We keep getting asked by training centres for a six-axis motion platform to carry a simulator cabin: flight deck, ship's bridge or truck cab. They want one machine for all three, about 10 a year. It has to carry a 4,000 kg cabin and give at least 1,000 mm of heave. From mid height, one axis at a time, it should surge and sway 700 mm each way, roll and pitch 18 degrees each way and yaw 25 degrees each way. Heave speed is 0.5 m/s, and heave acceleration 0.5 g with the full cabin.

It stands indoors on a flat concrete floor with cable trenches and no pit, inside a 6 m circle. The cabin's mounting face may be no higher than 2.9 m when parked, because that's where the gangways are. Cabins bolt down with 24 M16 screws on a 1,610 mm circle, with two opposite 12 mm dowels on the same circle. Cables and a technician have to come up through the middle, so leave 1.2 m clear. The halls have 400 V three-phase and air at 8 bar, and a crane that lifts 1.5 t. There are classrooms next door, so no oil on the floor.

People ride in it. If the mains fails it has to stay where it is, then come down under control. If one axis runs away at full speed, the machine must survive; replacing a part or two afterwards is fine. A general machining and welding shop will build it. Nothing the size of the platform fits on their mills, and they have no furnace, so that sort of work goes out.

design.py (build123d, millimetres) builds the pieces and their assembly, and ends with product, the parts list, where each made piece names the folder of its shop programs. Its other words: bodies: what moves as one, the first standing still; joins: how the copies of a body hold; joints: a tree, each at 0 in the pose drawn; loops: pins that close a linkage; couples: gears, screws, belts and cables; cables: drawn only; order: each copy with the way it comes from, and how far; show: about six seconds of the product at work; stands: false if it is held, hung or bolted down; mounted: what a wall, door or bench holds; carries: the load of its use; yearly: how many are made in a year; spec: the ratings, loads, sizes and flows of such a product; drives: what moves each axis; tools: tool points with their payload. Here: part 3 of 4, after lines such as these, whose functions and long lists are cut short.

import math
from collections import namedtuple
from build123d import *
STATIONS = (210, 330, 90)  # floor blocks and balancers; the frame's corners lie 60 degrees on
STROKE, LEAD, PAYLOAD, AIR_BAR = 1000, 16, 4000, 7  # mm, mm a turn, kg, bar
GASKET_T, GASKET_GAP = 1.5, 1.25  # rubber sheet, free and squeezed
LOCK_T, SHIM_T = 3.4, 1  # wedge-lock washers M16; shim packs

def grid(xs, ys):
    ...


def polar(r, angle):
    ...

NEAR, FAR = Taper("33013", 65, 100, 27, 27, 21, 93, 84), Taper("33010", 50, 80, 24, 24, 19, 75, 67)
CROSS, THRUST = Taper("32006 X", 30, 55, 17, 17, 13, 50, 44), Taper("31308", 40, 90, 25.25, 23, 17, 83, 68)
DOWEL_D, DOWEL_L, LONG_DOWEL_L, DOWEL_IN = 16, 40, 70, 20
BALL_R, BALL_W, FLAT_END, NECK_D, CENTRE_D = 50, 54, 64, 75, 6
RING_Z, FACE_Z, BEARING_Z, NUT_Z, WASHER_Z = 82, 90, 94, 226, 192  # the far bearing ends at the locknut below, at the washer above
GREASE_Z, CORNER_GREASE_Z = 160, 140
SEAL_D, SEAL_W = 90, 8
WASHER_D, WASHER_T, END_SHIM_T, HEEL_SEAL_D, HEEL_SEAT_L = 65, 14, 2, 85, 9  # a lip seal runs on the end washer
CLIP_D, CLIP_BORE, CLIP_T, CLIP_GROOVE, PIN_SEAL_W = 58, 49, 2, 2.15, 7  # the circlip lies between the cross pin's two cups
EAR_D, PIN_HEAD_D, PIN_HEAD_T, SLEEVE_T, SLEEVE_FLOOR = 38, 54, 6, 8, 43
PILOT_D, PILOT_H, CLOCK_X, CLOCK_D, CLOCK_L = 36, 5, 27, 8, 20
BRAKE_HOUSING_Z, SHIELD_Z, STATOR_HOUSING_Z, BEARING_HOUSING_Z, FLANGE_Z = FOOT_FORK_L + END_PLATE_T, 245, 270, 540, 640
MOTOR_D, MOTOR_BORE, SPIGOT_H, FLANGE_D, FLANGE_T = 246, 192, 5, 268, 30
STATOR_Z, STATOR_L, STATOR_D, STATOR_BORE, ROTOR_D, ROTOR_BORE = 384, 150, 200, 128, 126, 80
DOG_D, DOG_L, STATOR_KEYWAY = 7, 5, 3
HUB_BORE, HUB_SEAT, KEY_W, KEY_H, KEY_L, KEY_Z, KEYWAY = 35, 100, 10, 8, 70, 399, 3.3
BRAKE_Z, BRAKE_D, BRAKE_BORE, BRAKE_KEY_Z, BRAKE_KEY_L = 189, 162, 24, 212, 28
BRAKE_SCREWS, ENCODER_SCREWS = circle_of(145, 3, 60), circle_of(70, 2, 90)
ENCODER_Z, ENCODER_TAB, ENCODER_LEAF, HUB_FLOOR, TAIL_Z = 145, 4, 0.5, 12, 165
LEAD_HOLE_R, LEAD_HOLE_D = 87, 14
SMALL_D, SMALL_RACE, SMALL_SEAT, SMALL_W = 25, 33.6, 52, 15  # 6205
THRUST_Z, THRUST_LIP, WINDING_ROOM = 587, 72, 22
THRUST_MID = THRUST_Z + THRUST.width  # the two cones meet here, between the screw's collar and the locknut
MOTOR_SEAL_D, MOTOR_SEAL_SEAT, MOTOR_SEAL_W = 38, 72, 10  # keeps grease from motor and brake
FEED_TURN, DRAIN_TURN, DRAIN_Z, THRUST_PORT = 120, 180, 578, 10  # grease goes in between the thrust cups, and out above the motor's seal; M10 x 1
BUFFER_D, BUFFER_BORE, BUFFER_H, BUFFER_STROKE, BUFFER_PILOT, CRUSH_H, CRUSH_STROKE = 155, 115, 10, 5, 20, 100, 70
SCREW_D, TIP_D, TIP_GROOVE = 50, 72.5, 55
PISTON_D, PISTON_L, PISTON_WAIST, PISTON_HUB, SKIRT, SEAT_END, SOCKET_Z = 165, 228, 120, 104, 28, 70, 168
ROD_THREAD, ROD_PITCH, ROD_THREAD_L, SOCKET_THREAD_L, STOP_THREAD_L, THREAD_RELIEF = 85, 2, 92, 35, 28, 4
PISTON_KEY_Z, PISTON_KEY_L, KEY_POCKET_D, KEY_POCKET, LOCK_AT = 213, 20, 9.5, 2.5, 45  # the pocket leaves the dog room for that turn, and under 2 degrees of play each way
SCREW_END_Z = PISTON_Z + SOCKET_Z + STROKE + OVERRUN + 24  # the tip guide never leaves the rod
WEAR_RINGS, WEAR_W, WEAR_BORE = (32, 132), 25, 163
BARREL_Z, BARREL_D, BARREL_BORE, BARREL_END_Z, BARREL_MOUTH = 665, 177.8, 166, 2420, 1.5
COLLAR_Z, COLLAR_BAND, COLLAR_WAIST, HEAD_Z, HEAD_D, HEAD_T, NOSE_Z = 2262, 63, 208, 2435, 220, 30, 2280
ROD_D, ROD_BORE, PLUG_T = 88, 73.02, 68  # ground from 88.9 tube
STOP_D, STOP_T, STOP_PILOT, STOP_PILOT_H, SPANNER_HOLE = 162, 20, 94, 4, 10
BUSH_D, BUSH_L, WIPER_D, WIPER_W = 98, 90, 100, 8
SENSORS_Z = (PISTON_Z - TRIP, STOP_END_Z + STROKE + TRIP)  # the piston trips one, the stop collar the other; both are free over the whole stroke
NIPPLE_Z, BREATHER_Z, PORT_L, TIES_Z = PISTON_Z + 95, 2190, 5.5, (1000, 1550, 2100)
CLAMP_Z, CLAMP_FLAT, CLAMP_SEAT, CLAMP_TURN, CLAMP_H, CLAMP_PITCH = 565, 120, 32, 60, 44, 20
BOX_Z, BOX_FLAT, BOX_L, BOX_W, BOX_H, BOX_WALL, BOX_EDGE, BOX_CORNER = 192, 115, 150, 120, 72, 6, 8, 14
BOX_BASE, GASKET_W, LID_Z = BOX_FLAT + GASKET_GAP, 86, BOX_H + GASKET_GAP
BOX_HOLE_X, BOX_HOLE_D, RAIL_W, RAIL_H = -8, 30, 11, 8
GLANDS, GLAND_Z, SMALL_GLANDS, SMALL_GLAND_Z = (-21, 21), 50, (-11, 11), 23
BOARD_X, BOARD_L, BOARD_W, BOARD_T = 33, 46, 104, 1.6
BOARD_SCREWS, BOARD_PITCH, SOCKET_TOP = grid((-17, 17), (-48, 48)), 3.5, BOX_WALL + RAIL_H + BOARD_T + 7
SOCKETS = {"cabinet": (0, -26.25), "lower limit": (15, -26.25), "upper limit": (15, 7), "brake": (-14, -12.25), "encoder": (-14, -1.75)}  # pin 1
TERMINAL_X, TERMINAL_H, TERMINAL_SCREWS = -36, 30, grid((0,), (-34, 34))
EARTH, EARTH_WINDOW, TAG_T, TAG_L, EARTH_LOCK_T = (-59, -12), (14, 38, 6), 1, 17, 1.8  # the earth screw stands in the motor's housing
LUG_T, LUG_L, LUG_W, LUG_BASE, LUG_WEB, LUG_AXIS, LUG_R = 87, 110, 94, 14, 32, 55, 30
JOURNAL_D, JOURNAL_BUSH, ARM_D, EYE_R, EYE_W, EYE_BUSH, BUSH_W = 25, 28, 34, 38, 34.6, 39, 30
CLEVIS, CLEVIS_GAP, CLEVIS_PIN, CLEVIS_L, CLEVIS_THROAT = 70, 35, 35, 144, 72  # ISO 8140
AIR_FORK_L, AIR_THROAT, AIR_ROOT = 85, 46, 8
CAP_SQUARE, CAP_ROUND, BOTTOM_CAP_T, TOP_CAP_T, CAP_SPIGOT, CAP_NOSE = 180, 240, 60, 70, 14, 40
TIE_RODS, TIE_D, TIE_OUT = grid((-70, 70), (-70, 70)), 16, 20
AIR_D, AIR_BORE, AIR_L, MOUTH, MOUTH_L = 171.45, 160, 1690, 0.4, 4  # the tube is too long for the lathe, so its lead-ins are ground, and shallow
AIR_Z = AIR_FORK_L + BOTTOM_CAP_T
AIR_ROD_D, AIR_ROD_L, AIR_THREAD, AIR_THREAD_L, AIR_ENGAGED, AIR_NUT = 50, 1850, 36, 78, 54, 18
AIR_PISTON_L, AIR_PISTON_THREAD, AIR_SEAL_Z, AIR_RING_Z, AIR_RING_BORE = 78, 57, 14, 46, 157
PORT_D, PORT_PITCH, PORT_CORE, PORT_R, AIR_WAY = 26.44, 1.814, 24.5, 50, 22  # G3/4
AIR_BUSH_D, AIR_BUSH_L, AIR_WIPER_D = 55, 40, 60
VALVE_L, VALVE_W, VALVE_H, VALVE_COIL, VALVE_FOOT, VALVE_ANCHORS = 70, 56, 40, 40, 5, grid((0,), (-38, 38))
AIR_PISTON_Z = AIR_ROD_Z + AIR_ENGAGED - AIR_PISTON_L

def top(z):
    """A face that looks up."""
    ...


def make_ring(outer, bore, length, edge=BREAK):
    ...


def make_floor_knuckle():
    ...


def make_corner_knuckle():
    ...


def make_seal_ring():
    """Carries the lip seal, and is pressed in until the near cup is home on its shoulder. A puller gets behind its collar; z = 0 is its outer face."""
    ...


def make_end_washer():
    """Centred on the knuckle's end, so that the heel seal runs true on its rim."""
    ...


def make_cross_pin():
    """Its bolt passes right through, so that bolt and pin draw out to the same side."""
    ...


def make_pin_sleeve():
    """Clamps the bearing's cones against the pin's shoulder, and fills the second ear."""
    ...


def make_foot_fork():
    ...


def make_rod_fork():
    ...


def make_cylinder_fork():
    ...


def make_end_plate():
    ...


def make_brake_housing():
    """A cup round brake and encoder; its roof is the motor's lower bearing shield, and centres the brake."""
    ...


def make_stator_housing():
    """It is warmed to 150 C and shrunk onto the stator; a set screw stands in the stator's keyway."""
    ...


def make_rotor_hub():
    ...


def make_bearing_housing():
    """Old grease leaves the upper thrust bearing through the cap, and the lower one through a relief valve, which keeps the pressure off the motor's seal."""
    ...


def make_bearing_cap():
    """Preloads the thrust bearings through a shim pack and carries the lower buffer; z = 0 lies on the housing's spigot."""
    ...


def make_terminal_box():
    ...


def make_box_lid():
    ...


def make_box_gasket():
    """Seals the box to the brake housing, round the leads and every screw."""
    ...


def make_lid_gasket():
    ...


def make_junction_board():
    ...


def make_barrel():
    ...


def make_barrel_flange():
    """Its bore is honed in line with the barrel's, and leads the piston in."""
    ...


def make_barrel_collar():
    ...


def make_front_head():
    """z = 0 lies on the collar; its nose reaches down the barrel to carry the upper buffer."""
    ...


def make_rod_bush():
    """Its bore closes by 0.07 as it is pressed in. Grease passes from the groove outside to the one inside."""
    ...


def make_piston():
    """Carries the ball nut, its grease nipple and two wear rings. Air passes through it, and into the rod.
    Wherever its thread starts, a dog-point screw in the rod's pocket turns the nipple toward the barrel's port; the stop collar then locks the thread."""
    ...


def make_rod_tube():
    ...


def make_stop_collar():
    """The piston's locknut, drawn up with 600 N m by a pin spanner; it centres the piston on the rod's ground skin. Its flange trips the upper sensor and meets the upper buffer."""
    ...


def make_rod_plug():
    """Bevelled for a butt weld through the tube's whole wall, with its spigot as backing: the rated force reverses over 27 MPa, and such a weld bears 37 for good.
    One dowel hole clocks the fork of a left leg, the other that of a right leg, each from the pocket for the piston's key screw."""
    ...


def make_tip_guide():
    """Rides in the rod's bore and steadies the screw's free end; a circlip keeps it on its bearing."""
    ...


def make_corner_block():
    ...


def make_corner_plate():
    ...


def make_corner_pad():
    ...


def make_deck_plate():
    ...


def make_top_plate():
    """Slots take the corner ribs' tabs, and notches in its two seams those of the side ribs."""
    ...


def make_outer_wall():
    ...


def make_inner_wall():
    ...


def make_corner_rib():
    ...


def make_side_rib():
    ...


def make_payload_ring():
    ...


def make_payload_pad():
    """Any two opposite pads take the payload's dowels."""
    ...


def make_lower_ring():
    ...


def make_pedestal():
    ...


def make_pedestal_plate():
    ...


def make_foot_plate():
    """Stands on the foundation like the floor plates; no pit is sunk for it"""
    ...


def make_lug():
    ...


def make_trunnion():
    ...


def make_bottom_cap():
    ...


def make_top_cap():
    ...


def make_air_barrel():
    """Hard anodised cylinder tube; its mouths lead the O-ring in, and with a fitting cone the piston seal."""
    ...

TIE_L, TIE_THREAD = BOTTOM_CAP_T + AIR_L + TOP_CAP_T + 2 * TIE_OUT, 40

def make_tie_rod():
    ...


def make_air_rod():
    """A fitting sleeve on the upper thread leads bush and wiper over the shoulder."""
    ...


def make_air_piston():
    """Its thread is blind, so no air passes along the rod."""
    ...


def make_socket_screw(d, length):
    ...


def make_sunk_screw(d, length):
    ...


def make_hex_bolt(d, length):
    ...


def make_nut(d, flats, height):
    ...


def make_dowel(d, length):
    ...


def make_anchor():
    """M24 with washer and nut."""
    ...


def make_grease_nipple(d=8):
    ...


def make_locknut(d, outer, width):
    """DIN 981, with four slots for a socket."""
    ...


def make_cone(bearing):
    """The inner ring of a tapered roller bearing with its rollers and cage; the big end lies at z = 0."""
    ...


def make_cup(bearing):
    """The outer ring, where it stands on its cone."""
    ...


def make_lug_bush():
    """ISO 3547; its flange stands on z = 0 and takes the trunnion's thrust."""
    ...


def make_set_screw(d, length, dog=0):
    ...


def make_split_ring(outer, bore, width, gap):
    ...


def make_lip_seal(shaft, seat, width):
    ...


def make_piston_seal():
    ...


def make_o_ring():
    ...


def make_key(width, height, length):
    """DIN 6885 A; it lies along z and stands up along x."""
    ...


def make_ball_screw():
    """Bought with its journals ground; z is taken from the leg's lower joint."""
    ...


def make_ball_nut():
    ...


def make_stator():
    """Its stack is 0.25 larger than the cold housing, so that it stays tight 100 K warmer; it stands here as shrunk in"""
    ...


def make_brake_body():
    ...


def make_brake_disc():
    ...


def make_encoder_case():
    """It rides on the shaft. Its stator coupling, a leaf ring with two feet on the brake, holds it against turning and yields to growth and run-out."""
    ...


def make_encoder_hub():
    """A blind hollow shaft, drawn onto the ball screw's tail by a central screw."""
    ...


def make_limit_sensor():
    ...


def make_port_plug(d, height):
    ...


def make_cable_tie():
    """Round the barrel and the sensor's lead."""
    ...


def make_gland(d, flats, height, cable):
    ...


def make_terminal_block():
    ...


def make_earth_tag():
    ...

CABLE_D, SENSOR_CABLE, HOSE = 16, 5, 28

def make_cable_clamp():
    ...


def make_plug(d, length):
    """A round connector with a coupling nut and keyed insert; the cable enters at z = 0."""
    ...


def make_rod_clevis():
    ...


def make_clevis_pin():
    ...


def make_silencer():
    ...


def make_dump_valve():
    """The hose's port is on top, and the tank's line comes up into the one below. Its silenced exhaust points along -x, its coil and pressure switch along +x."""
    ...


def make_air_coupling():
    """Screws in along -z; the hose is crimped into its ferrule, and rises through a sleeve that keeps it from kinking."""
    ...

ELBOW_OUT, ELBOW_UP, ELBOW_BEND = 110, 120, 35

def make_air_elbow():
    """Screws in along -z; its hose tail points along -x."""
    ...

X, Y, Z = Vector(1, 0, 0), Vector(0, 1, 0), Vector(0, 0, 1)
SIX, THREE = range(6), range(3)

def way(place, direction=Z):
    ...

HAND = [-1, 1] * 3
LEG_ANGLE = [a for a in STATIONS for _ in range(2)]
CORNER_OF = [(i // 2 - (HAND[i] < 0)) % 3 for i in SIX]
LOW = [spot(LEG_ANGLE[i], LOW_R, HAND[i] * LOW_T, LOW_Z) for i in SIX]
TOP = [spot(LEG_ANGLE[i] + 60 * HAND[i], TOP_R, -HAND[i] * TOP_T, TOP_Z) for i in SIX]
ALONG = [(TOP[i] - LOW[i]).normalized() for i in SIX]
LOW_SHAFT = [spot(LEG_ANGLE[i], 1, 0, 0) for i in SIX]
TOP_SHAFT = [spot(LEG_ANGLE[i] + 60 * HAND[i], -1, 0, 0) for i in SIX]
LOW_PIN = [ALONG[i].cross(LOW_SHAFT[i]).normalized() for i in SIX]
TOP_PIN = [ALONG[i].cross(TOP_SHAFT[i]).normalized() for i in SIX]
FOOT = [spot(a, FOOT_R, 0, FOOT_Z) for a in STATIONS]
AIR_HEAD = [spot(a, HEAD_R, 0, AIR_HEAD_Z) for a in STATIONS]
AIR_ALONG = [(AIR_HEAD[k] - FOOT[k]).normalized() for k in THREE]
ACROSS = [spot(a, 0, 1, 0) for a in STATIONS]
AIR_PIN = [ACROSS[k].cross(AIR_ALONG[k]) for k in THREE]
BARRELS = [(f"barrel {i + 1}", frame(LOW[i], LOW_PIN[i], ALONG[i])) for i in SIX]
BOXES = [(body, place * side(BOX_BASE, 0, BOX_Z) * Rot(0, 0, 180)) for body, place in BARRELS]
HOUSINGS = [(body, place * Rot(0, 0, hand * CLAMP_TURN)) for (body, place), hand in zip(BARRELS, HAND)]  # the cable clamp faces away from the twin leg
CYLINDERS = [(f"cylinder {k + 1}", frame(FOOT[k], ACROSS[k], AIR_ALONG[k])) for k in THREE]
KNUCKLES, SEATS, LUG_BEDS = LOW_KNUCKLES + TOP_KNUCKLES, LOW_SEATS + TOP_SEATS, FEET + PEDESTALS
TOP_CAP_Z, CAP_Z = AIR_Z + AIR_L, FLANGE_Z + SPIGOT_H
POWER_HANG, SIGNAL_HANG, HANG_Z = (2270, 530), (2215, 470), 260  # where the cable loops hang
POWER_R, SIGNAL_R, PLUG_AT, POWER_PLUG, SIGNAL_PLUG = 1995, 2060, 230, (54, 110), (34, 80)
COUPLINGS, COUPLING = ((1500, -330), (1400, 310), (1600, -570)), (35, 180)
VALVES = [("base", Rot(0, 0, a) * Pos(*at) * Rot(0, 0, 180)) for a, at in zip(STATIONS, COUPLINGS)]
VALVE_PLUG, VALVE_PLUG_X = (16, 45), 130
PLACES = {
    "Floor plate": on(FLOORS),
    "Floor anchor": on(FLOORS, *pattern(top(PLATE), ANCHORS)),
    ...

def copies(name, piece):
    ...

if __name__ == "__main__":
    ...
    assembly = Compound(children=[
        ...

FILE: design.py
        *copies("Far cone", make_cone(FAR)),  # Far cone
        *copies("Floor knuckle", make_floor_knuckle()),  # Floor knuckle
        *copies("Shaft locknut", make_locknut(FAR.bore, 70, 11)),  # Shaft locknut
        *copies("Seal ring", make_seal_ring()),  # Seal ring
        *copies("Shaft seal", make_lip_seal(NECK_D, SEAL_D, SEAL_W)),  # Shaft seal
        *copies("Pin bearing cup", make_cup(CROSS)),  # Pin bearing cup
        *copies("Pin bearing cone", make_cone(CROSS)),  # Pin bearing cone
        *copies("Cone shim", make_ring(42, CROSS.bore + 0.1, CLIP_T, 0)),  # Cone shim
        *copies("Pin seal", make_lip_seal(EAR_D, CROSS.outer, PIN_SEAL_W)),  # Pin seal
        *copies("Bearing circlip", make_split_ring(CLIP_D, CLIP_BORE, CLIP_T, 12)),  # Bearing circlip
        *copies("Cross pin", make_cross_pin()),  # Cross pin
        *copies("Pin sleeve", make_pin_sleeve()),  # Pin sleeve
        *copies("Pin bolt", make_hex_bolt(12, 140)),  # Pin bolt
        *copies("Pin nut", make_nut(12, 18, 10.8)),  # Pin nut
        *copies("Foot fork", make_foot_fork()),  # Foot fork
        *copies("Fork screw", make_socket_screw(12, 45)),  # Fork screw
        *copies("End plate", make_end_plate()),  # End plate
        *copies("Motor bolt", make_socket_screw(10, 200)),  # Motor bolt
        *copies("Brake housing", make_brake_housing()),  # Brake housing
        *copies("Encoder", make_encoder_case()),  # Encoder
        *copies("Encoder hub", make_encoder_hub()),  # Encoder hub
        *copies("Hub screw", make_socket_screw(5, 20)),  # Hub screw
        *copies("Encoder screw", make_socket_screw(4, 12)),  # Encoder screw
        *copies("Brake", make_brake_body()),  # Brake
        *copies("Brake disc", make_brake_disc()),  # Brake disc
        *copies("Brake key", make_key(8, 7, BRAKE_KEY_L)),  # Brake key
        *copies("Brake screw", make_socket_screw(8, 70)),  # Brake screw
        *copies("Tail bearing outer", make_ring(SMALL_SEAT, SMALL_RACE + 0.1, SMALL_W, 0.3)),  # Tail bearing outer
        *copies("Tail bearing inner", make_ring(SMALL_RACE, SMALL_D, SMALL_W, 0)),  # Tail bearing inner
        *copies("Stator housing", make_stator_housing()),  # Stator housing
        *copies("Motor stator", make_stator()),  # Motor stator
        *copies("Stator screw", make_set_screw(10, 25, DOG_L)),  # Stator screw
        *copies("Motor rotor", make_ring(ROTOR_D, ROTOR_BORE, STATOR_L)),  # Motor rotor
        *copies("Rotor hub", make_rotor_hub()),  # Rotor hub
        *copies("Rotor key", make_key(KEY_W, KEY_H, KEY_L)),  # Rotor key
        *copies("Rotor locknut", make_locknut(30, 45, 7)),  # Rotor locknut
        *copies("Bearing housing", make_bearing_housing()),  # Bearing housing
        *copies("Thrust nipple", make_grease_nipple(THRUST_PORT)),  # Thrust nipple
        *copies("Grease relief", make_port_plug(THRUST_PORT, 10)),  # Grease relief
        *copies("Motor seal", make_lip_seal(MOTOR_SEAL_D, MOTOR_SEAL_SEAT, MOTOR_SEAL_W)),  # Motor seal
        *copies("Thrust shim", make_ring(THRUST.outer - 0.2, 70, SHIM_T, 0)),  # Thrust shim
        *copies("Thrust cup", make_cup(THRUST)),  # Thrust cup
        *copies("Thrust cone", make_cone(THRUST)),  # Thrust cone
        *copies("Thrust locknut", make_locknut(THRUST.bore, 58, 9)),  # Thrust locknut
        *copies("Bearing cap", make_bearing_cap()),  # Bearing cap
        *copies("Cap screw", make_socket_screw(8, 85)),  # Cap screw
        *copies("Lower crush ring", make_ring(BUFFER_D, BUFFER_BORE, CRUSH_H)),  # Lower crush ring
        *copies("Upper crush ring", make_ring(BUFFER_D, BUFFER_BORE, CRUSH_H)),  # Upper crush ring
        *copies("Lower buffer", make_ring(BUFFER_D, BUFFER_BORE, BUFFER_H)),  # Lower buffer
        *copies("Upper buffer", make_ring(BUFFER_D, BUFFER_BORE, BUFFER_H)),  # Upper buffer
        *copies("Ball screw", make_ball_screw()),  # Ball screw
        *copies("Ball nut", make_ball_nut()),  # Ball nut
        *copies("Nut screw", make_socket_screw(10, 35)),  # Nut screw
        *copies("Tip bearing inner", make_ring(SMALL_RACE, SMALL_D, SMALL_W, 0)),  # Tip bearing inner
        *copies("Tip bearing outer", make_ring(SMALL_SEAT, SMALL_RACE + 0.1, SMALL_W, 0.3)),  # Tip bearing outer
        *copies("Tip guide", make_tip_guide()),  # Tip guide
        *copies("Tip circlip", make_split_ring(30, 23.9, 1.2, 3)),  # Tip circlip
        *copies("Guide circlip", make_split_ring(TIP_GROOVE, 46, CLIP_T, 12)),  # Guide circlip

        *copies("Piston", make_piston()),  # Piston
        *copies("Piston nipple", make_grease_nipple()),  # Piston nipple
        *copies("Wear ring", make_split_ring(BARREL_BORE - 0.08, WEAR_BORE, WEAR_W - 0.4, 6)),  # Wear ring
        *copies("Rod tube", make_rod_tube()),  # Rod tube
        *copies("Key screw", make_set_screw(10, PISTON_KEY_L, DOG_L)),  # Key screw
        *copies("Stop collar", make_stop_collar()),  # Stop collar
        *copies("Lock screw", make_set_screw(8, 8)),  # Lock screw
        *copies("Rod plug", make_rod_plug()),  # Rod plug
        *copies("Rod fork", make_rod_fork()),  # Rod fork
        *copies("Rod fork screw", make_socket_screw(20, 70)),  # Rod fork screw
        *copies("Fork dowel", make_dowel(CLOCK_D, CLOCK_L)),  # Fork dowel
        *copies("Barrel flange", make_barrel_flange()),  # Barrel flange
        *copies("Flange bolt", make_socket_screw(10, 150)),  # Flange bolt
        *copies("Barrel", make_barrel()),  # Barrel
        *copies("Barrel collar", make_barrel_collar()),  # Barrel collar
        *copies("Front head", make_front_head()),  # Front head
        *copies("Head screw", make_socket_screw(8, 45)),  # Head screw
        *copies("Head nipple", make_grease_nipple()),  # Head nipple
        *copies("Rod bush", make_rod_bush()),  # Rod bush
        *copies("Rod wiper", make_lip_seal(ROD_D, WIPER_D, WIPER_W)),  # Rod wiper
        *copies("Limit sensor", make_limit_sensor()),  # Limit sensor
        *copies("Cable tie", make_cable_tie()),  # Cable tie
        *copies("Access plug", make_port_plug(20, 6)),  # Access plug
        *copies("Breather", make_port_plug(16, 12)),  # Breather
        *copies("Box gasket", make_box_gasket()),  # Box gasket
        *copies("Terminal box", make_terminal_box()),  # Terminal box
        *copies("Box screw", make_socket_screw(6, 20)),  # Box screw
        *copies("Terminal block", make_terminal_block()),  # Terminal block
        *copies("Terminal screw", make_socket_screw(4, 10)),  # Terminal screw
        *copies("Earth tag", make_earth_tag()),  # Earth tag
        *copies("Earth washer", make_ring(9, 5.4, EARTH_LOCK_T, 0)),  # Earth washer
        *copies("Earth screw", make_socket_screw(5, 12)),  # Earth screw
        *copies("Junction board", make_junction_board()),  # Junction board
        *copies("Board screw", make_socket_screw(3, 8)),  # Board screw
        *copies("Cable gland", make_gland(25, 30, 32, CABLE_D)),  # Cable gland
        *copies("Sensor gland", make_gland(12, 15, 20, SENSOR_CABLE)),  # Sensor gland
        *copies("Lid gasket", make_lid_gasket()),  # Lid gasket
        *copies("Box lid", make_box_lid()),  # Box lid
        *copies("Lid screw", make_socket_screw(4, 12)),  # Lid screw
        *copies("Cable clamp", make_cable_clamp()),  # Cable clamp
        *copies("Clamp screw", make_socket_screw(8, 55)),  # Clamp screw
        *copies("Power plug", make_plug(*POWER_PLUG)),  # Power plug
        *copies("Signal plug", make_plug(*SIGNAL_PLUG)),  # Signal plug
        *copies("Corner knuckle", make_corner_knuckle()),  # Corner knuckle
        *copies("Corner cup", make_cup(NEAR)),  # Corner cup
        *copies("Corner cone", make_cone(NEAR)),  # Corner cone
        *copies("End shim", make_ring(45, 16.5, END_SHIM_T, 0)),  # End shim
        *copies("End washer", make_end_washer()),  # End washer
        *copies("End bolt", make_hex_bolt(16, 35)),  # End bolt
        *copies("Heel seal", make_lip_seal(WASHER_D, HEEL_SEAL_D, SEAL_W)),  # Heel seal
        *copies("Corner block", make_corner_block()),  # Corner block
        *copies("Corner nipple", make_grease_nipple()),  # Corner nipple
        *copies("Corner plate", make_corner_plate()),  # Corner plate
        *copies("Wedge screw", make_sunk_screw(12, 50)),  # Wedge screw
        *copies("Wedge dowel", make_dowel(DOWEL_D, DOWEL_L)),  # Wedge dowel
        *copies("Corner washer", make_ring(25.4, 17, LOCK_T, 0)),  # Corner washer
        *copies("Corner bolt", make_socket_screw(16, 50)),  # Corner bolt
        *copies("Corner dowel", make_dowel(DOWEL_D, DOWEL_L)),  # Corner dowel
        *copies("Corner pad", make_corner_pad()),  # Corner pad
        *copies("Deck plate", make_deck_plate()),  # Deck plate
        *copies("Top plate", make_top_plate()),  # Top plate
        *copies("Outer wall", make_outer_wall()),  # Outer wall
        *copies("Inner wall", make_inner_wall()),  # Inner wall
        *copies("Corner rib", make_corner_rib()),  # Corner rib
        *copies("Side rib", make_side_rib()),  # Side rib
        *copies("Payload ring", make_payload_ring()),  # Payload ring
        *copies("Payload pad", make_payload_pad()),  # Payload pad
        *copies("Lower ring", make_lower_ring()),  # Lower ring
        *copies("Pedestal", make_pedestal()),  # Pedestal
        *copies("Pedestal plate", make_pedestal_plate()),  # Pedestal plate
        *copies("Foot plate", make_foot_plate()),  # Foot plate
        *copies("Foot anchor", make_anchor()),  # Foot anchor
        *copies("Lug", make_lug()),  # Lug
        *copies("Lug bush", make_lug_bush()),  # Lug bush
        *copies("Lug screw", make_socket_screw(12, 30)),  # Lug screw
        *copies("Trunnion", make_trunnion()),  # Trunnion
        *copies("Trunnion bush", make_ring(EYE_BUSH + 0.06, CLEVIS_PIN, BUSH_W, 0.3)),  # Trunnion bush
        *copies("Clevis pin", make_clevis_pin()),  # Clevis pin
        *copies("Pin circlip", make_split_ring(42, 33, 1.5, 4)),  # Pin circlip
        *copies("Cylinder fork", make_cylinder_fork()),  # Cylinder fork
        *copies("Cylinder fork screw", make_socket_screw(20, 55)),  # Cylinder fork screw
        *copies("Bottom cap", make_bottom_cap()),  # Bottom cap
        *copies("Cap O-ring", make_o_ring()),  # Cap O-ring
        *copies("Air elbow", make_air_elbow()),  # Air elbow
        *copies("Air barrel", make_air_barrel()),  # Air barrel
        *copies("Top cap", make_top_cap()),  # Top cap
        *copies("Silencer", make_silencer()),  # Silencer
        *copies("Air rod bush", make_ring(AIR_BUSH_D + 0.06, AIR_ROD_D + 0.08, AIR_BUSH_L, 0.3)),  # Air rod bush
        *copies("Air rod wiper", make_lip_seal(AIR_ROD_D, AIR_WIPER_D, WIPER_W)),  # Air rod wiper
        *copies("Tie rod", make_tie_rod()),  # Tie rod
        *copies("Tie nut", make_nut(16, 24, 14.8)),  # Tie nut
        *copies("Air rod", make_air_rod()),  # Air rod
        *copies("Air piston", make_air_piston()),  # Air piston
        *copies("Piston seal", make_piston_seal()),  # Piston seal
        *copies("Piston band", make_split_ring(AIR_BORE - 0.08, AIR_RING_BORE, 19.6, 6)),  # Piston band
        *copies("Clevis nut", make_nut(AIR_THREAD, 55, AIR_NUT)),  # Clevis nut
        *copies("Rod clevis", make_rod_clevis()),  # Rod clevis
        *copies("Dump valve", make_dump_valve()),  # Dump valve
        *copies("Valve anchor", make_hex_bolt(8, VALVE_FOOT)),  # Valve anchor
        *copies("Valve plug", make_plug(*VALVE_PLUG)),  # Valve plug
        *copies("Air coupling", make_air_coupling()),  # Air coupling
    ])

# Pieces

S355, C45, ALU, RUBBER = "structural steel S355", "steel C45", "aluminium 6061-T6", "rubber NBR"
ALLOY = "alloy steel 42CrMo4"  # bought quenched and tempered, about 30 HRC
BLACK, YELLOW, SILVER, PRIMER = "black paint", "#d9b310 paint", "#b9bab6 paint", "#6e6c66 paint"
MOTOR = "frameless servo motor 200x150 with keyway, 400 V 11 kW, 70 N m at 1500 rpm, 2000 rpm at most, with thermistor"
BRAKE, ENCODER = "spring-applied holding brake 24 V 69 W, 100 N m", "multi-turn absolute encoder 58, blind hollow shaft 12, with spring stator coupling"
BALL_SCREW = f"ground ball screw {SCREW_D}x{LEAD} with preloaded flange nut"
BUFFER = f"cellular polyurethane buffer ring {BUFFER_D}x{BUFFER_BORE}x{BUFFER_H}, 90 J in {BUFFER_STROKE} mm at 44 kN"
CRUSH_RING = f"pre-crushed aluminium honeycomb of 5.2 MPa with face sheets, cut to {BUFFER_D}x{BUFFER_BORE}x{CRUSH_H}, 3080 J in {CRUSH_STROKE} mm at 44 kN"


def made(folder, material, finish, **more):
    return {"folder": folder, "material": material, "finish": finish, **more}


def bought(name, finish="steel", material="steel", **more):
    return {"bought": name, "finish": finish, "material": material, **more}


def screw(name):
    """Grade 10.9. Screws without a lock washer, and the air pistons, go in with thread locker"""
    return {"bought": name, "finish": "blackened steel"}


def taper(bearing):
    return bought(f"tapered roller bearing {bearing.name}, {bearing.bore}x{bearing.outer}x{bearing.width}")


def dry_bush(kind):
    return bought(f"maintenance-free PTFE-lined {kind}, ISO 3547", "bronze", "bronze")


def circlip(size):
    return bought(f"circlip {size}", "blackened steel", "spring steel", flexible=True)


def thread(d, pitch, start, end, male=True, at=(0, 0)):
    return {"male": male, "d": d, "pitch": pitch, "from": [*at, start], "to": [*at, end]}


NIPPLE = bought("grease nipple DIN 71412 M8x1", "zinc steel", threads=[thread(8, 1, 0, -PORT_L)])
LOCK_WASHER, SHIM = bought("wedge-lock washer pair M16", "zinc steel"), bought("shim rings DIN 988 70x90, packed to suit")
PIECES = {
    "Floor plate": made("floor_plate", S355, PRIMER),
    "Floor anchor": bought("anchor bolt M24 with washer and nut", "blackened steel"),
    "Block sole": made("block_sole", S355, BLACK),
    "Sole washer": LOCK_WASHER,
    "Sole bolt": screw("ISO4017 M16x45"),
    "Floor block": made("floor_block", S355, BLACK),
    "Block riser": made("block_riser", S355, BLACK),
    "Block screw": screw("ISO10642 M12x70"),
    "Block dowel": {"bought": "ISO2338 16x70"},
    "Eye bolt": bought("eye bolt DIN 580 M12", "zinc steel", threads=[thread(12, 1.75, 0, -20)]),
    "Block nipple": NIPPLE,
    "Block cover": made("block_cover", S355, BLACK),
    "Cover screw": screw("ISO10642 M6x25"),
    "Shaft cup": taper(NEAR),
    "Shaft cone": taper(NEAR),
    "Far cup": taper(FAR),
    "Far cone": taper(FAR),
    "Floor knuckle": made("floor_knuckle", ALLOY, "blackened steel"),
    "Shaft locknut": bought("self-locking locknut KM10, M50x1.5", threads=[thread(50, 1.5, 0, 11, male=False)]),
    "Seal ring": made("seal_ring", S355, "blackened steel"),
    "Shaft seal": bought("shaft seal 75x90x8", "black rubber", "rubber NBR"),
    "Pin bearing cup": taper(CROSS),
    "Pin bearing cone": taper(CROSS),
    "Cone shim": bought("shim rings DIN 988 30x42, packed to suit"),
    "Pin seal": bought("shaft seal 38x55x7", "black rubber", "rubber NBR"),
    "Bearing circlip": circlip("DIN 472 55x2"),
    "Cross pin": made("cross_pin", ALLOY, "blackened steel"),
    "Pin sleeve": made("pin_sleeve", ALLOY, "blackened steel"),
    "Pin bolt": {"bought": "ISO4017 M12x140", "finish": "zinc steel"},
    "Pin nut": screw("ISO4032 M12"),
    "Foot fork": made("foot_fork", C45, BLACK),
    "Fork screw": screw("ISO4762 M12x45"),
    "End plate": made("end_plate", S355, BLACK),
    "Motor bolt": screw("ISO4762 M10x200"),
    "Brake housing": made("brake_housing", ALU, BLACK),
    "Encoder": bought(ENCODER, "aluminium", "aluminium", grams=300),
    "Encoder hub": bought(ENCODER, grams=60),
    "Hub screw": screw("ISO4762 M5x20"),
    "Encoder screw": screw("ISO4762 M4x12"),
    "Brake": bought(BRAKE, "zinc steel", grams=6000, threads=[thread(4, 0.7, 0, 12, male=False, at=p) for p in ENCODER_SCREWS]),
    "Brake disc": bought(BRAKE, grams=700),
    "Brake key": bought("parallel key DIN 6885 A 8x7x28"),
    "Brake screw": screw("ISO4762 M8x70"),
    "Tail bearing outer": {"bought": "BEARING 6205"},
    "Tail bearing inner": {"bought": "BEARING 6205"},
    "Stator housing": made("stator_housing", ALU, BLACK),
    "Motor stator": bought(MOTOR, "copper", grams=20000),
    "Stator screw": bought("dog point set screw ISO 4028 M10x25", "blackened steel", threads=[thread(10, 1.5, 0, DOG_L - 25)]),
    "Motor rotor": bought(MOTOR, grams=8400),
    "Rotor hub": made("rotor_hub", C45, "steel"),
    "Rotor key": bought("parallel key DIN 6885 A 10x8x70"),
    "Rotor locknut": bought("self-locking locknut KM6, M30x1.5", threads=[thread(30, 1.5, 0, 7, male=False)]),
    "Bearing housing": made("bearing_housing", ALU, BLACK),
    "Thrust nipple": bought("grease nipple DIN 71412 M10x1", "zinc steel", threads=[thread(THRUST_PORT, 1, 0, -PORT_L)]),
    "Grease relief": bought("grease relief fitting M10x1, opens at 0.1 bar", "zinc steel", threads=[thread(THRUST_PORT, 1, 0, -PORT_L)]),
    "Motor seal": bought("shaft seal 38x72x10", "black rubber", "rubber NBR"),
    "Thrust shim": SHIM,
    "Thrust cup": taper(THRUST),
    "Thrust cone": taper(THRUST),
    "Thrust locknut": bought("self-locking locknut KM8, M40x1.5", threads=[thread(40, 1.5, 0, 9, male=False)]),
    "Bearing cap": made("bearing_cap", S355, "steel"),
    "Cap screw": screw("ISO4762 M8x85"),
    "Lower crush ring": bought(CRUSH_RING, "aluminium", "aluminium", grams=160),
    "Upper crush ring": bought(CRUSH_RING, "aluminium", "aluminium", grams=160),
    "Lower buffer": bought(BUFFER, "#d8c58c plastic", "TPU", grams=55),
    "Upper buffer": bought(BUFFER, "#d8c58c plastic", "TPU", grams=55),
    "Ball screw": bought(BALL_SCREW, grams=24700, threads=[thread(30, 1.5, STATOR_Z - 12, STATOR_Z + 2), thread(40, 1.5, THRUST_Z - 13, THRUST_MID - THRUST.cone + 3), thread(5, 0.8, TAIL_Z, TAIL_Z + 15, male=False)]),
    "Ball nut": bought(BALL_SCREW, grams=3400),
    "Nut screw": screw("ISO4762 M10x35"),
    "Tip bearing inner": {"bought": "BEARING 6205"},
    "Tip bearing outer": {"bought": "BEARING 6205"},
    "Tip guide": made("tip_guide", "acetal (POM)", "white plastic"),
    "Tip circlip": circlip("DIN 471 25x1.2"),
    "Guide circlip": circlip("DIN 472 52x2"),
    "Piston": made("piston", S355, "steel", threads=[thread(ROD_THREAD, ROD_PITCH, SOCKET_Z + SOCKET_THREAD_L, SOCKET_Z + THREAD_RELIEF, male=False)]),
    "Piston nipple": NIPPLE,
    "Wear ring": bought("guide strip 25x1.5, cut to length", "#6b5a3c plastic", "PTFE", flexible=True),
    "Rod tube": made("rod_tube", S355, "chrome", threads=[thread(ROD_THREAD, ROD_PITCH, 0, ROD_THREAD_L)]),
    "Key screw": bought("dog point set screw ISO 4028 M10x20", "blackened steel", threads=[thread(10, 1.5, 0, DOG_L - PISTON_KEY_L)]),
    "Stop collar": made("stop_collar", S355, "steel", threads=[thread(ROD_THREAD, ROD_PITCH, -STOP_PILOT_H, STOP_THREAD_L, male=False)]),
    "Lock screw": screw("ISO4026 M8x8"),
    "Rod plug": made("rod_plug", S355, BLACK),
    "Rod fork": made("rod_fork", C45, BLACK),
    "Rod fork screw": screw("ISO4762 M20x70"),
    "Fork dowel": {"bought": "ISO2338 8x20"},
    "Barrel flange": made("barrel_flange", S355, BLACK),
    "Flange bolt": screw("ISO4762 M10x150"),
    "Barrel": made("barrel", S355, BLACK),
    "Barrel collar": made("barrel_collar", S355, BLACK),
    "Front head": made("front_head", ALU, BLACK),
    "Head screw": screw("ISO4762 M8x45"),
    "Head nipple": NIPPLE,
    "Rod bush": made("rod_bush", "phosphor bronze", "bronze"),
    "Rod wiper": bought("rod wiper 88x100x8, turned to size", "black rubber", "rubber NBR"),
    "Limit sensor": bought("inductive sensor M12x1, 24 V PNP, normally closed, 4 mm", "nickel", "brass", threads=[thread(12, 1, 0, -PORT_L)]),
    "Cable tie": bought("cable tie 4.8 x 750", "black plastic", "PA6", flexible=True),
    "Access plug": bought("blanking plug M20x1.5", "brass", "brass", threads=[thread(20, 1.5, 0, -PORT_L)]),
    "Breather": bought("sintered breather M16x1.5", "brass", "brass", threads=[thread(16, 1.5, 0, -PORT_L)]),
    "Box gasket": made("box_gasket", RUBBER, "black rubber"),
    "Terminal box": made("terminal_box", ALU, BLACK),
    "Box screw": screw("ISO4762 M6x20"),
    "Terminal block": bought("terminal block, 4 poles, 690 V 76 A", "grey plastic", "PA6 V0", grams=110),
    "Terminal screw": screw("ISO4762 M4x10"),
    "Earth tag": bought("ring terminal M5 for 6 mm2", "nickel", "copper"),
    "Earth washer": bought("wedge-lock washer pair M5", "zinc steel"),
    "Earth screw": {"bought": "ISO4762 M5x12", "finish": "zinc steel"},
    "Junction board": made("junction_board", "FR4", "green plastic"),
    "Board screw": screw("ISO4762 M3x8"),
    "Cable gland": bought("cable gland M25x1.5", "black plastic", "PA6", threads=[thread(25, 1.5, 0, -8)]),
    "Sensor gland": bought("cable gland M12x1.5", "black plastic", "PA6", threads=[thread(12, 1.5, 0, -8)]),
    "Lid gasket": made("lid_gasket", RUBBER, "black rubber"),
    "Box lid": made("box_lid", "aluminium 5052-H32", BLACK),
    "Lid screw": screw("ISO4762 M4x12"),
    "Cable clamp": bought("twin cable clamp on a stand-off, 2 x 16 mm", "black plastic", "PP"),
    "Clamp screw": screw("ISO4762 M8x55"),
    "Power plug": bought("keyed power plug M40, 630 V 75 A", "nickel", "aluminium"),
    "Signal plug": bought("keyed signal plug M23, 19 poles", "nickel", "aluminium"),
    "Corner knuckle": made("corner_knuckle", ALLOY, "blackened steel"),
    "Corner cup": taper(NEAR),
    "Corner cone": taper(NEAR),
    "End shim": bought("laminated shim for M16, 45 across, peeled to suit"),
    "End washer": made("end_washer", C45, "zinc steel"),
    "End bolt": {"bought": "ISO4017 M16x35", "finish": "zinc steel"},
    "Heel seal": bought("shaft seal 65x85x8", "black rubber", "rubber NBR"),
    "Corner block": made("corner_block", S355, BLACK),
    "Corner nipple": NIPPLE,
    "Corner plate": made("corner_plate", S355, BLACK),
    "Wedge screw": screw("ISO10642 M12x50"),
    "Wedge dowel": {"bought": "ISO2338 16x40"},
    "Corner washer": LOCK_WASHER,
    "Corner bolt": screw("ISO4762 M16x50"),
    "Corner dowel": {"bought": "ISO2338 16x40"},
    "Corner pad": made("corner_pad", S355, YELLOW),
    "Deck plate": made("deck_plate", S355, YELLOW),
    "Top plate": made("top_plate", S355, YELLOW),
    "Outer wall": made("outer_wall", S355, YELLOW),
    "Inner wall": made("inner_wall", S355, YELLOW),
    "Corner rib": made("corner_rib", S355, YELLOW),
    "Side rib": made("side_rib", S355, YELLOW),
    "Payload ring": made("payload_ring", S355, SILVER),
    "Payload pad": made("payload_pad", S355, SILVER),
    "Lower ring": made("lower_ring", S355, SILVER),
    "Pedestal": made("pedestal", S355, YELLOW),
    "Pedestal plate": made("pedestal_plate", S355, YELLOW),
    "Foot plate": made("foot_plate", S355, PRIMER),
    "Foot anchor": bought("anchor bolt M24 with washer and nut", "blackened steel"),
    "Lug": made("lug", C45, BLACK),
    "Lug bush": dry_bush("flanged bush 25x28x21.5"),
    "Lug screw": screw("ISO4762 M12x30"),
    "Trunnion": made("trunnion", ALLOY, "blackened steel"),
    "Trunnion bush": dry_bush("bush 35x39x30"),
    "Clevis pin": bought("clevis pin 35x76 with groove", "blackened steel"),
    "Pin circlip": circlip("DIN 471 35x1.5"),
    "Cylinder fork": made("cylinder_fork", C45, BLACK),
    "Cylinder fork screw": screw("ISO4762 M20x55"),
    "Bottom cap": made("bottom_cap", ALU, BLACK),
    "Cap O-ring": {"bought": "ORING 155x3", "material": "rubber NBR"},
    "Air elbow": bought("swivel elbow G3/4 with O-ring, crimped to its hose", "brass", "brass", threads=[thread(PORT_D, PORT_PITCH, 0, -14)]),
    "Air barrel": made("air_barrel", "aluminium 6063-T6", BLACK),
    "Top cap": made("top_cap", ALU, BLACK),
    "Silencer": bought("air silencer G3/4", "white plastic", "HDPE", threads=[thread(PORT_D, PORT_PITCH, 0, -14)]),
    "Air rod bush": dry_bush("bush 50x55x40"),
    "Air rod wiper": bought("rod wiper 50x60x8", "black rubber", "rubber NBR"),
    "Tie rod": made("tie_rod", C45, BLACK, threads=[thread(TIE_D, 2, 0, TIE_THREAD), thread(TIE_D, 2, TIE_L, TIE_L - TIE_THREAD)]),
    "Tie nut": screw("ISO4032 M16"),
    "Air rod": made("air_rod", C45, "chrome", threads=[thread(AIR_THREAD, 2, 0, AIR_ENGAGED), thread(AIR_THREAD, 2, AIR_ROD_L, AIR_ROD_L - AIR_THREAD_L)]),
    "Air piston": made("air_piston", ALU, "aluminium", threads=[thread(AIR_THREAD, 2, AIR_PISTON_L, AIR_PISTON_L - AIR_PISTON_THREAD, male=False)]),
    "Piston seal": bought("pneumatic piston seal 160x145x11", "black rubber", "rubber NBR"),
    "Piston band": bought("guide strip 20x1.5, cut to length", "#6b5a3c plastic", "PTFE", flexible=True),
    "Clevis nut": bought("thin nut ISO 8675 M36x2", "blackened steel", threads=[thread(AIR_THREAD, 2, 0, AIR_NUT, male=False)]),
    "Rod clevis": bought("rod clevis ISO 8140 M36x2", "blackened steel", threads=[thread(AIR_THREAD, 2, CLEVIS_L, CLEVIS_THROAT, male=False)]),
    "Dump valve": bought("3/2 solenoid dump valve G3/4, 24 V 6 W, 10 bar, sprung to exhaust, with silencer and pressure switch", "aluminium", "aluminium", grams=700,
                         threads=[thread(PORT_D, PORT_PITCH, VALVE_H, VALVE_H - 16, male=False)]),
    "Valve anchor": bought("concrete anchor 8 mm with hexagon head", "zinc steel"),
    "Valve plug": bought("keyed plug M12, 4 poles", "nickel", "brass"),
    "Air coupling": bought("swivel hose coupling G3/4 with O-ring and kink sleeve", "black rubber", grams=350, threads=[thread(PORT_D, PORT_PITCH, 0, -14)]),
}


def of(name, mount):
    """The names of a piece's copies on one mount."""
    first = sum(len(row) for row in PLACES[name][:mount])
    return [f"{name}-{first + k + 1}" for k in range(len(PLACES[name][mount]))]


def every(name):
    return [copy for mount in range(len(PLACES[name])) for copy in of(name, mount)]


BODIES = {"base": []}
for name, rows in PLACES.items():
    for copy, (body, _) in zip(every(name), (entry for row in rows for entry in row)):
        BODIES.setdefault(body, []).append(copy)


# Joins


def joined(how, a, b, mounts, b_mounts=None):
    """Copies of a to those of b, mount by mount: in pairs if they are as many, else each to each."""
    rows = [(of(a, i), of(b, j)) for i, j in zip(mounts, b_mounts or mounts)]
    return [[p, q, how] for ps, qs in rows for p, q in (zip(ps, qs) if len(ps) == len(qs) else grid(ps, qs))]


TWELVE, UPPER, NEXT, PAIRS = range(12), range(6, 12), (1, 2, 0), (0, 0, 1, 1, 2, 2)
LEG_JOINS = {
    "weld": [("Barrel flange", "Barrel"), ("Barrel collar", "Barrel"), ("Rod plug", "Rod tube")],  # MIG fillets; the plug's butt weld has a TIG root, and is ground flush and tested by ultrasound
    "press": [("Shaft cone", "Floor knuckle"), ("Corner cone", "Corner knuckle"), ("Motor stator", "Stator housing"), ("Motor seal", "Bearing housing"), ("Tail bearing inner", "Ball screw"), ("Tail bearing outer", "Brake housing"),
              ("Tip bearing inner", "Ball screw"), ("Tip bearing outer", "Tip guide"), ("Rod bush", "Front head"), ("Rod wiper", "Front head"), ("Brake disc", "Ball screw"), ("Fork dowel", "Rod plug")],
    "glue": [("Motor rotor", "Rotor hub"), ("Lower crush ring", "Bearing cap"), ("Upper crush ring", "Front head"), ("Lower buffer", "Lower crush ring"), ("Upper buffer", "Upper crush ring")],
    "tie": [("Cable tie", "Barrel")],
}
FRAME_WELDS = [
    *[weld for piece in ("Outer wall", "Inner wall", "Corner rib", "Side rib", "Corner pad", "Pedestal") for weld in joined("weld", piece, "Deck plate", THREE)],
    *[weld for piece in ("Outer wall", "Inner wall", "Corner rib") for weld in joined("weld", piece, "Top plate", THREE)],
    *joined("weld", "Corner rib", "Outer wall", THREE),
    *[[rib, of("Inner wall", (k + end - 1) % 3)[0], "weld"] for k in THREE for end, rib in enumerate(of("Corner rib", k))],
    *joined("weld", "Side rib", "Inner wall", NEXT, THREE),
    *[weld for piece in ("Outer wall", "Top plate") for weld in joined("weld", "Side rib", piece, (*THREE, *NEXT), (*THREE, *THREE))],
    *[weld for piece in ("Inner wall", "Deck plate", "Top plate") for weld in joined("weld", piece, piece, THREE, NEXT)],
    *joined("weld", "Lower ring", "Deck plate", (0, 0, 0), THREE),
    *joined("weld", "Payload ring", "Top plate", (0, 0, 0), THREE),
    *joined("weld", "Payload pad", "Payload ring", [0]),
    *joined("weld", "Pedestal plate", "Pedestal", THREE),
]
JOINS = [
    *[join for how, pairs in LEG_JOINS.items() for a, b in pairs for join in joined(how, a, b, SIX)],
    *FRAME_WELDS,
    *joined("press", "Shaft seal", "Seal ring", TWELVE),
    *[join for piece in ("Pin bearing cup", "Pin seal") for join in joined("press", piece, "Floor knuckle", SIX) + joined("press", piece, "Corner knuckle", UPPER, SIX)],
    *[join for piece in ("Far cup", "Seal ring") for join in joined("press", piece, "Floor block", SIX, PAIRS) + joined("press", piece, "Corner block", UPPER, CORNER_OF)],
    *joined("press", "Heel seal", "Corner block", SIX, CORNER_OF),
    *joined("press", "Block dowel", "Floor block", THREE),
    *joined("press", "Wedge dowel", "Corner block", THREE),
    *joined("press", "Corner dowel", "Corner plate", THREE),
    *joined("press", "Fork dowel", "Bottom cap", (6, 7, 8), THREE),
    *joined("press", "Lug bush", "Lug", SIX),
    *joined("press", "Trunnion bush", "Trunnion", SIX),
    *joined("press", "Air rod bush", "Top cap", THREE),
    *joined("press", "Air rod wiper", "Top cap", THREE),
    *joined("snap", "Pin circlip", "Clevis pin", SIX),
]



JOINTS, LOOPS, COUPLES, DRIVES = [], [], [], []
RATED, PEAK = (round(0.9 * 2000 * math.pi * torque / LEAD, -2) for torque in (70, 140))  # N m at the motor; the drive limits the peak


def hinge(name, fixed, moving, at, axis, span=None):
    JOINTS.append({"name": name, "type": "hinge", "on": fixed, "moves": moving, "at": at, "axis": axis} | ({"range": span} if span else {}))


for i in SIX:
    n, leg = i + 1, lambda z: LOW[i] + ALONG[i] * z
    hinge(f"lower roll {n}", "base", f"floor knuckle {n}", LOW[i] + LOW_SHAFT[i] * GREASE_Z, LOW_SHAFT[i], [-42, 42])
    hinge(f"lower pitch {n}", f"floor knuckle {n}", f"barrel {n}", LOW[i], LOW_PIN[i], [-21, 33])
    JOINTS.append({"name": f"leg {n}", "type": "turn-slide", "on": f"barrel {n}", "moves": f"rod {n}", "at": leg(HEAD_Z), "axis": ALONG[i], "range": {"slide": [0, STROKE], "turn": [-34, 34]}})
    hinge(f"motor {n}", f"barrel {n}", f"screw {n}", leg(THRUST_MID), ALONG[i])
    hinge(f"tip bearing {n}", f"screw {n}", f"tip guide {n}", leg(SCREW_END_Z + SMALL_W / 2), ALONG[i])  # the rod's friction keeps the guide from turning
    hinge(f"upper pitch {n}", f"rod {n}", f"corner knuckle {n}", TOP[i], TOP_PIN[i], [-43, 36])
    rows = [TOP[i] + TOP_SHAFT[i] * z for z in (BEARING_Z + NEAR.width / 2, WASHER_Z - FAR.width / 2)]
    if i == 0:
        hinge("upper roll 1", "corner knuckle 1", "platform", rows[0], TOP_SHAFT[i], [-56, 56])
    else:
        LOOPS += [{"between": [f"corner knuckle {n}", "platform"], "at": row, "axis": TOP_SHAFT[i]} for row in rows]
    # The nut turns a little with the rod, which the controller corrects
    COUPLES.append({"follows": f"motor {n}", "drive": f"leg {n}.slide", "ratio": -360 / LEAD, "between": [f"Ball screw-{n}", f"Ball nut-{n}"], "unit": True})
    DRIVES.append({"joint": f"leg {n}.slide", "by": [f"Motor stator-{n}", f"Motor rotor-{n}"], "rated": RATED, "peak": PEAK, "speed": 500, "brake": True})

AIR_TRAVEL = [round(AIR_Z + CAP_SPIGOT - AIR_PISTON_Z, 1), round(TOP_CAP_Z - CAP_SPIGOT - AIR_PISTON_Z - AIR_PISTON_L, 1)]
for k in THREE:
    n = k + 1
    hinge(f"foot lean {n}", "base", f"foot trunnion {n}", FOOT[k], ACROSS[k], [-20, 33])
    hinge(f"foot sway {n}", f"foot trunnion {n}", f"cylinder {n}", FOOT[k], AIR_PIN[k], [-34, 34])
    JOINTS.append({"name": f"balancer {n}", "type": "turn-slide", "on": f"cylinder {n}", "moves": f"air rod {n}", "at": FOOT[k] + AIR_ALONG[k] * (TOP_CAP_Z + TOP_CAP_T), "axis": AIR_ALONG[k],
                   "range": {"slide": AIR_TRAVEL, "turn": [-45, 45]}})
    hinge(f"head sway {n}", f"air rod {n}", f"head trunnion {n}", AIR_HEAD[k], AIR_PIN[k], [-34, 34])
    LOOPS += [{"between": [f"head trunnion {n}", "platform"], "at": AIR_HEAD[k] + ACROSS[k] * t, "axis": ACROSS[k]} for t in (-LUG_T, LUG_T)]


# Cables. The cabinet with the fuses, the six drives, the contactors and the safety relay stands apart; its stop buttons cut the drives and the brakes' supply.
# Motor rail: 0 to 400 V three-phase from each leg's drive, 24 A rated and 50 A peak: power plug, 4 x 6 mm2 cable, terminal block, stator leads.
# Earth: the fourth core goes on through a window in the box to its own lock-washered screw in the motor's housing. The housings, and the box's feet, are bolted together metal to metal, on masked faces.
# Brake rail: 24 V 2.9 A from the drive's brake output, cut in both poles by the safety relay: its own two cores in signal plug and cable, junction board with a 5 kW suppressor diode, brake lead.
# Once a brake has lifted, the output falls to half its voltage, and the coil to 17 W.
# Rescue: the legs are only ever lowered under control, since a platform that is let go off centre falls over sideways, even without air. Without the drives the brakes stay on; they hold 39 kN, and a leg carries 27 at most.
# After a mains failure a battery in the cabinet feeds drives, contactors, safety relay, limit sensors, brakes and valves, and the drives bring the platform down to park. A spare drive in the cabinet takes the plugs of one that has failed.
# If a motor is dead, the other five level the platform at that leg's length and the balancers are vented. Only when all three pressure switches have closed can its brake lift: it sinks on shorted windings, and the five follow it.
# Valve rail: 24 V 0.75 A from the safety relay: valve plugs and leads, the three dump valves; two more cores bring each pressure switch, closed under 0.2 bar, back to the relay.
# Control rail: 24 V 0.3 A from the cabinet's supply: signal plug and cable, junction board with fuse, the two limit sensors, whose outputs are closed until they trip and return to the safety relay.
# The relay latches, and opens the contactors between drives and motors and the brakes' supply. A key switch bridges a tripped sensor while its leg is driven back.
# Encoder: 10 V 0.2 A and two data pairs from the drive's feedback input: signal plug and cable, junction board, encoder lead.
# Thermistor: one pair from the drive's temperature input: signal plug and cable, junction board, a lead to the winding. The motors have no fan: the drive limits the mean current to keep them under 130 C.
# Air: from each balancer's tank: dump valve, coupling, hose, elbow, bottom cap; the rod side breathes through the silencer. Without current a valve shuts off its tank and vents its balancer.
# The tanks' regulator is set to the load, 7 bar with 4 t and 2 bar empty, so that the balancers never lift the platform.


def through(mount, *points):
    """Points of a cable as (position, direction) in a mount's frame."""
    body, place = mount
    return [[body, (place * Pos(at)).position, way(place, Vector(to).normalized())] for at, to in points]


def cable(d, *runs, finish="black rubber"):
    return {"d": d, "finish": finish, "through": [point for run in runs for point in run]}


def at_socket(name, pin):
    """The mouth of a socket on the junction board, in the box's frame."""
    x, y = SOCKETS[name]
    return (BOARD_X + x, y + (pin - 1) * BOARD_PITCH, SOCKET_TOP)

def leg_cables(i):
    s, box, barrel, floor = HAND[i], BOXES[i], BARRELS[i], ("base", Rot(0, 0, LEG_ANGLE[i]))
    clamp_r = CLAMP_FLAT + CLAMP_H - 16
    cables = []
    runs = ((GLANDS[1], CLAMP_PITCH, 695, POWER_HANG, POWER_R, POWER_PLUG, (TERMINAL_X + 6, BOX_WALL + TERMINAL_H, 0.3)),
            (GLANDS[0], -CLAMP_PITCH, 650, SIGNAL_HANG, SIGNAL_R, SIGNAL_PLUG, (BOARD_X, SOCKET_TOP, 2)))
    for y, lane, apex, (out, t), r, (plug, _), (x, z, rise) in runs:  # their jackets are stripped inside the box
        cables.append(cable(
            CABLE_D,
            through(box, ((x, s * y, z), (1, 0, rise)), ((BOX_L / 2 - BOX_WALL, s * y, GLAND_Z), X), ((BOX_L / 2 + 40, s * y, GLAND_Z), X)),
            through(barrel, ((BOX_BASE + GLAND_Z, -s * y, 590), Z), ((*polar(168, s * 30), apex), (*polar(1, s * 120), 0))),
            through(HOUSINGS[i], ((clamp_r, s * lane, CLAMP_Z + 20), -Z), ((clamp_r, s * lane, CLAMP_Z - 25), -Z)),
            through(floor, ((out, s * t, HANG_Z), -Z), ((r, s * PLUG_AT, plug / 2), -s * Y))))
    for z, y, socket in zip(SENSORS_Z, SMALL_GLANDS, (at_socket("lower limit", 3), at_socket("upper limit", 2))):
        cables.append(cable(
            SENSOR_CABLE,
            through(box, (socket, (20, y - socket[1], 0)), ((BOX_L / 2 - BOX_WALL, y, SMALL_GLAND_Z), X), ((BOX_L / 2 + 25, y, SMALL_GLAND_Z), X)),
            through(barrel, ((BOX_BASE + SMALL_GLAND_Z, -y, FLANGE_Z + FLANGE_T), Z)),
            through(barrel, *[((BARREL_D / 2 + 2.6, 0, at), Z) for at in (TIES_Z[0] - 100, *TIES_Z, z - 60)], ((BARREL_D / 2 + 12, 0, z - 6), Z)) if z > NIPPLE_Z
            else through(barrel, ((BARREL_D / 2 + 16, 0, z), -X))))
    hole = BOX_Z + BOX_HOLE_X
    cables.append(cable(8, through(barrel, ((82, 0, STATOR_Z - 28), -Z), ((LEAD_HOLE_R, 1.5, 290), -Z), ((LEAD_HOLE_R, 1.5, hole + 24), -Z), ((111, 0, hole), X), ((140, 0, BOX_Z + TERMINAL_X + 12), (1, 0, -1))), finish="#d9731a plastic"))
    cables.append(cable(3, through(barrel, ((82, -8, STATOR_Z - 28), -Z), ((LEAD_HOLE_R, -5.4, 290), -Z), ((LEAD_HOLE_R, -5.4, hole + 20), -Z), ((103, -6, hole + 4), X), ((134, -6, hole + 4), X), ((152, -3, hole + 15), Z)),
                        through(box, (at_socket("encoder", 1.5), -Z))))
    earth = (((EARTH[0], EARTH[1] + TAG_L, 3.2 - GASKET_GAP), Y), ((-61, 19, 16), Z), ((TERMINAL_X - 12, 21, BOX_WALL + TERMINAL_H - 1), X))
    cables.append(cable(4, through(box, *earth), finish="#8fb31d plastic"))
    for d, start, to, y, socket in ((4, (70, 8, BRAKE_Z), (1, 0, -1), 8, at_socket("brake", 2)), (5, (28, -8, ENCODER_Z + 22), X, -8, at_socket("encoder", 5))):
        cables.append(cable(d, through(barrel, (start, to), ((96, y, hole - 5), X), ((140, y, hole - 5), X), ((157, y, hole + 11), Z)), through(box, (socket, -Z))))
    return cables


HOSE_TAIL = (CAP_SQUARE / 2 + ELBOW_OUT, 0, AIR_FORK_L + BOTTOM_CAP_T / 2 + ELBOW_UP)
AIR_IN, AIR_OUT = ((CYLINDERS[0][1] * Pos(at) * top(-5)).position for at in (HOSE_TAIL, (PORT_R, 0, AIR_Z + CAP_SPIGOT)))


def air_hose(k):
    floor, (r, t) = ("base", Rot(0, 0, STATIONS[k])), COUPLINGS[k]
    return cable(HOSE, through(CYLINDERS[k], (HOSE_TAIL, Z)), through(floor, ((1690, 0.6 * t, 465), (r - 1870, t / 2, 0)), ((r, t, VALVE_H + COUPLING[1]), -Z)))


def valve_lead(k):
    return cable(SENSOR_CABLE, through(VALVES[k], ((VALVE_L / 2 + VALVE_COIL, 0, VALVE_H / 2), X), ((VALVE_PLUG_X, 0, VALVE_PLUG[0] / 2), X)))


CABLES = [*[c for i in SIX for c in leg_cables(i)], *[run(k) for run in (air_hose, valve_lead) for k in THREE]]


# Order of assembly. Legs, corners and balancers are propped until the crane sets the frame on them


def put(name, mount, direction=Z, travel=60, which=slice(None), along=None):
    """Steps for a piece's copies on one mount, from a direction in their own frame; a bought unit's other part comes along."""
    steps = {}
    for k, (copy, (_, place)) in list(enumerate(zip(of(name, mount), PLACES[name][mount])))[which]:
        source = tuple(round(v, 5) for v in way(place, direction))
        steps.setdefault(source, []).extend([copy, of(along, mount)[k]] if along else [copy])
    return [{"put": names, "from": source, "travel": travel} for source, names in steps.items()]


def put_round(name, mount, direction, travel, aside):
    """Steps for copies that come in from the side first; aside gives that move for a copy's place."""
    return [{"put": [copy], "path": [way(place, direction) * travel, aside(place)]} for copy, (_, place) in zip(of(name, mount), PLACES[name][mount])]


def away(centre, axis):
    """A move from a line, square to it."""
    return lambda place: axis.cross(place.position - centre).cross(axis).normalized() * 150


def first(name, mount):
    return [{"put": of(name, mount)}]


def group(name, source, travel, *steps):
    return [{"group": name, "steps": [step for run in steps for step in run]}, {"put": [f"@{name}"], "from": source, "travel": travel}]


ONE, TWO = slice(0, 1), slice(1, 2)


def knuckle_steps(j, name, cup, cone):
    """A knuckle takes its cross pin's bearings, its seal ring and its near bearing on the bench, and goes into its block with them; a split sleeve presses the ring home, and the far bearing follows from behind."""
    shaft = way(SEATS[j][1])
    bearing = lambda which: put("Pin bearing cup", j, -Z, 50, which, "Pin bearing cone")
    steps = [first(name, j % 6), put("Bearing circlip", j, Z, 35), bearing(ONE), put("Cone shim", j, Z, 35), bearing(TWO), put("Pin seal", j, -Z, 15),
             group(f"seal ring {j + 1}", shaft, 170, first("Seal ring", j), put("Shaft seal", j, Z, 20)), put(cup, j % 6, Z, 160, along=cone)]
    return [*group(f"knuckle {j + 1}", -shaft, 220, *steps), *put("Far cup", j, -Z, 130, along="Far cone")]


def pinned(j):
    aside = lambda _: way(BARRELS[j][1], -X) * 170 if j in SIX else -TOP_SHAFT[j - 6] * 200
    return [*put_round("Cross pin", j, -Z, 100, aside), *put("Pin sleeve", j, Z, 40), *put_round("Pin bolt", j, Z, 142, aside), *put("Pin nut", j, Z, 20)]


def floor_station(k):
    steps = [first("Floor block", k), put("Block dowel", k, Z, 30), put("Block riser", k, -Z), put("Block sole", k, -Z, 40), put("Block screw", k, Z, 80)]
    for i in (2 * k, 2 * k + 1):
        steps += [knuckle_steps(i, "Floor knuckle", "Shaft cup", "Shaft cone"), put("Shaft locknut", i, Z, 100), put("Block cover", i, Z, 100), put("Cover screw", i, Z, 30), put("Block nipple", i, Z, 20)]
    return [*put("Floor plate", k), *put("Floor anchor", k), *group(f"floor block {k + 1}", Z, 300, *steps, put("Eye bolt", k, Z, 30)), *put("Sole washer", k, Z, 10), *put("Sole bolt", k, Z, 50)]


def leg_steps(i):
    n, up, down = i + 1, ALONG[i], -ALONG[i]
    brake_key = [{"put": of("Brake key", i), "path": [way(BARRELS[i][1], X) * 10, down * 140]}]
    steps = [
        [{"put": of("Ball screw", i) + of("Ball nut", i)}],
        group(f"tip guide {n}", up, 50, first("Tip guide", i), put("Tip bearing outer", i, -Z, 30, along="Tip bearing inner"), put("Guide circlip", i, Z, 20)), put("Tip circlip", i, Z, 20),
        group(f"rod {n}", up, 1400, first("Rod tube", i), put("Rod plug", i), put("Stop collar", i, -Z, 240), put("Piston", i, -Z, 70), put("Key screw", i, Z, 20), put("Lock screw", i, Z, 20),
              put("Wear ring", i, -Z, 200), put("Piston nipple", i, Z, 40), put("Fork dowel", i, Z, 20)),
        put("Nut screw", i),
        group(f"bearing cap {n}", down, 620, first("Bearing cap", i), put("Lower crush ring", i, Z, 30), put("Lower buffer", i, Z, 30)), put("Thrust shim", i, -Z, 500),
        put("Thrust cup", i, -Z, 500, TWO, "Thrust cone"), put("Thrust cup", i, Z, 490, ONE, "Thrust cone"), put("Thrust locknut", i, Z, 450),
        group(f"bearing housing {n}", down, 520, first("Bearing housing", i), put("Motor seal", i, -Z, 45)), put("Cap screw", i, Z, 100), put("Rotor key", i, X, 30),
        group(f"rotor {n}", down, 420, first("Rotor hub", i), put("Motor rotor", i, -Z, 160)), put("Rotor locknut", i, Z, 250),
        # Two guide studs in the flange bolts' holes lead the stator over the magnets
        group(f"stator {n}", down, 430, first("Stator housing", i), put("Motor stator", i, Z, 200), put("Stator screw", i, Z, 30)),
        group(f"barrel {n}", up, 1900, first("Barrel", i), put("Barrel flange", i, -Z), put("Barrel collar", i, Z, 180)), put_round("Flange bolt", i, Z, 160, away(LOW[i], up)),
        put("Tail bearing outer", i, -Z, 130, along="Tail bearing inner"), put("Brake housing", i, -Z, 170), brake_key,
        put("Brake", i, -Z, 150, along="Brake disc"), put("Brake screw", i, Z, 160), put("Encoder", i, -Z, 90, along="Encoder hub"), put("Hub screw", i, Z, 60), put("Encoder screw", i, Z, 100),
        group(f"foot {n}", down, 40, first("End plate", i), put("Foot fork", i, -Z, 20), put("Fork screw", i)), put("Motor bolt", i, Z, 210),
        group(f"head {n}", up, 420, first("Front head", i), put("Rod bush", i, Z, 110), put("Rod wiper", i, Z, 20), put("Upper crush ring", i, Z, 30), put("Upper buffer", i, Z, 30),
              put("Head nipple", i, Z, 20)), put("Head screw", i),
        put("Rod fork", i, -Z, 30), put("Rod fork screw", i, Z, 280),
        *[put(name, i, Z, 80) for name in ("Limit sensor", "Access plug", "Breather", "Thrust nipple", "Grease relief", "Box gasket", "Terminal box", "Box screw", "Earth tag", "Earth washer", "Earth screw", "Terminal block", "Terminal screw",
                                           "Junction board", "Board screw", "Cable gland", "Sensor gland", "Lid gasket", "Box lid", "Lid screw", "Cable clamp", "Clamp screw")],
        [{"put": of("Cable tie", i), "in_place": "tied"}],
    ]
    return [*group(f"leg {n}", up, 200, *steps), *pinned(i)]


def corner(k):
    legs = [i for i in SIX if CORNER_OF[i] == k]
    steps = [first("Corner block", k), put("Wedge dowel", k, Z, 30), put("Corner nipple", k, Z, 20)]
    for i in legs:
        steps += [knuckle_steps(i + 6, "Corner knuckle", "Corner cup", "Corner cone"), *[put(name, i, Z, 150) for name in ("End shim", "End washer", "End bolt")], put("Heel seal", i, -Z, 80)]
    return [*group(f"corner {k + 1}", TOP_SHAFT[legs[0]], 200, *steps), *[step for i in legs for step in pinned(i + 6)],
            *put("Corner plate", k, Z, 40), *put("Wedge screw", k), *put("Corner dowel", k, Z, 50)]


def bracket(j, source):
    """A trunnion between its two lugs."""
    trunnion = group(f"trunnion {j + 1}", Z, 50, first("Trunnion", j), put("Trunnion bush", j, Z, 40))
    lugs = []
    for end, which in enumerate((ONE, TWO)):
        lug = [{"put": of("Lug", j)[which]}]
        lugs += group(f"lug {2 * j + end + 1}", way(PLACES["Lug"][j][end][1], -Y), 70, lug, put("Lug bush", j, Z, 40, which))
    return group(f"bracket {j + 1}", source, 130, trunnion, lugs)
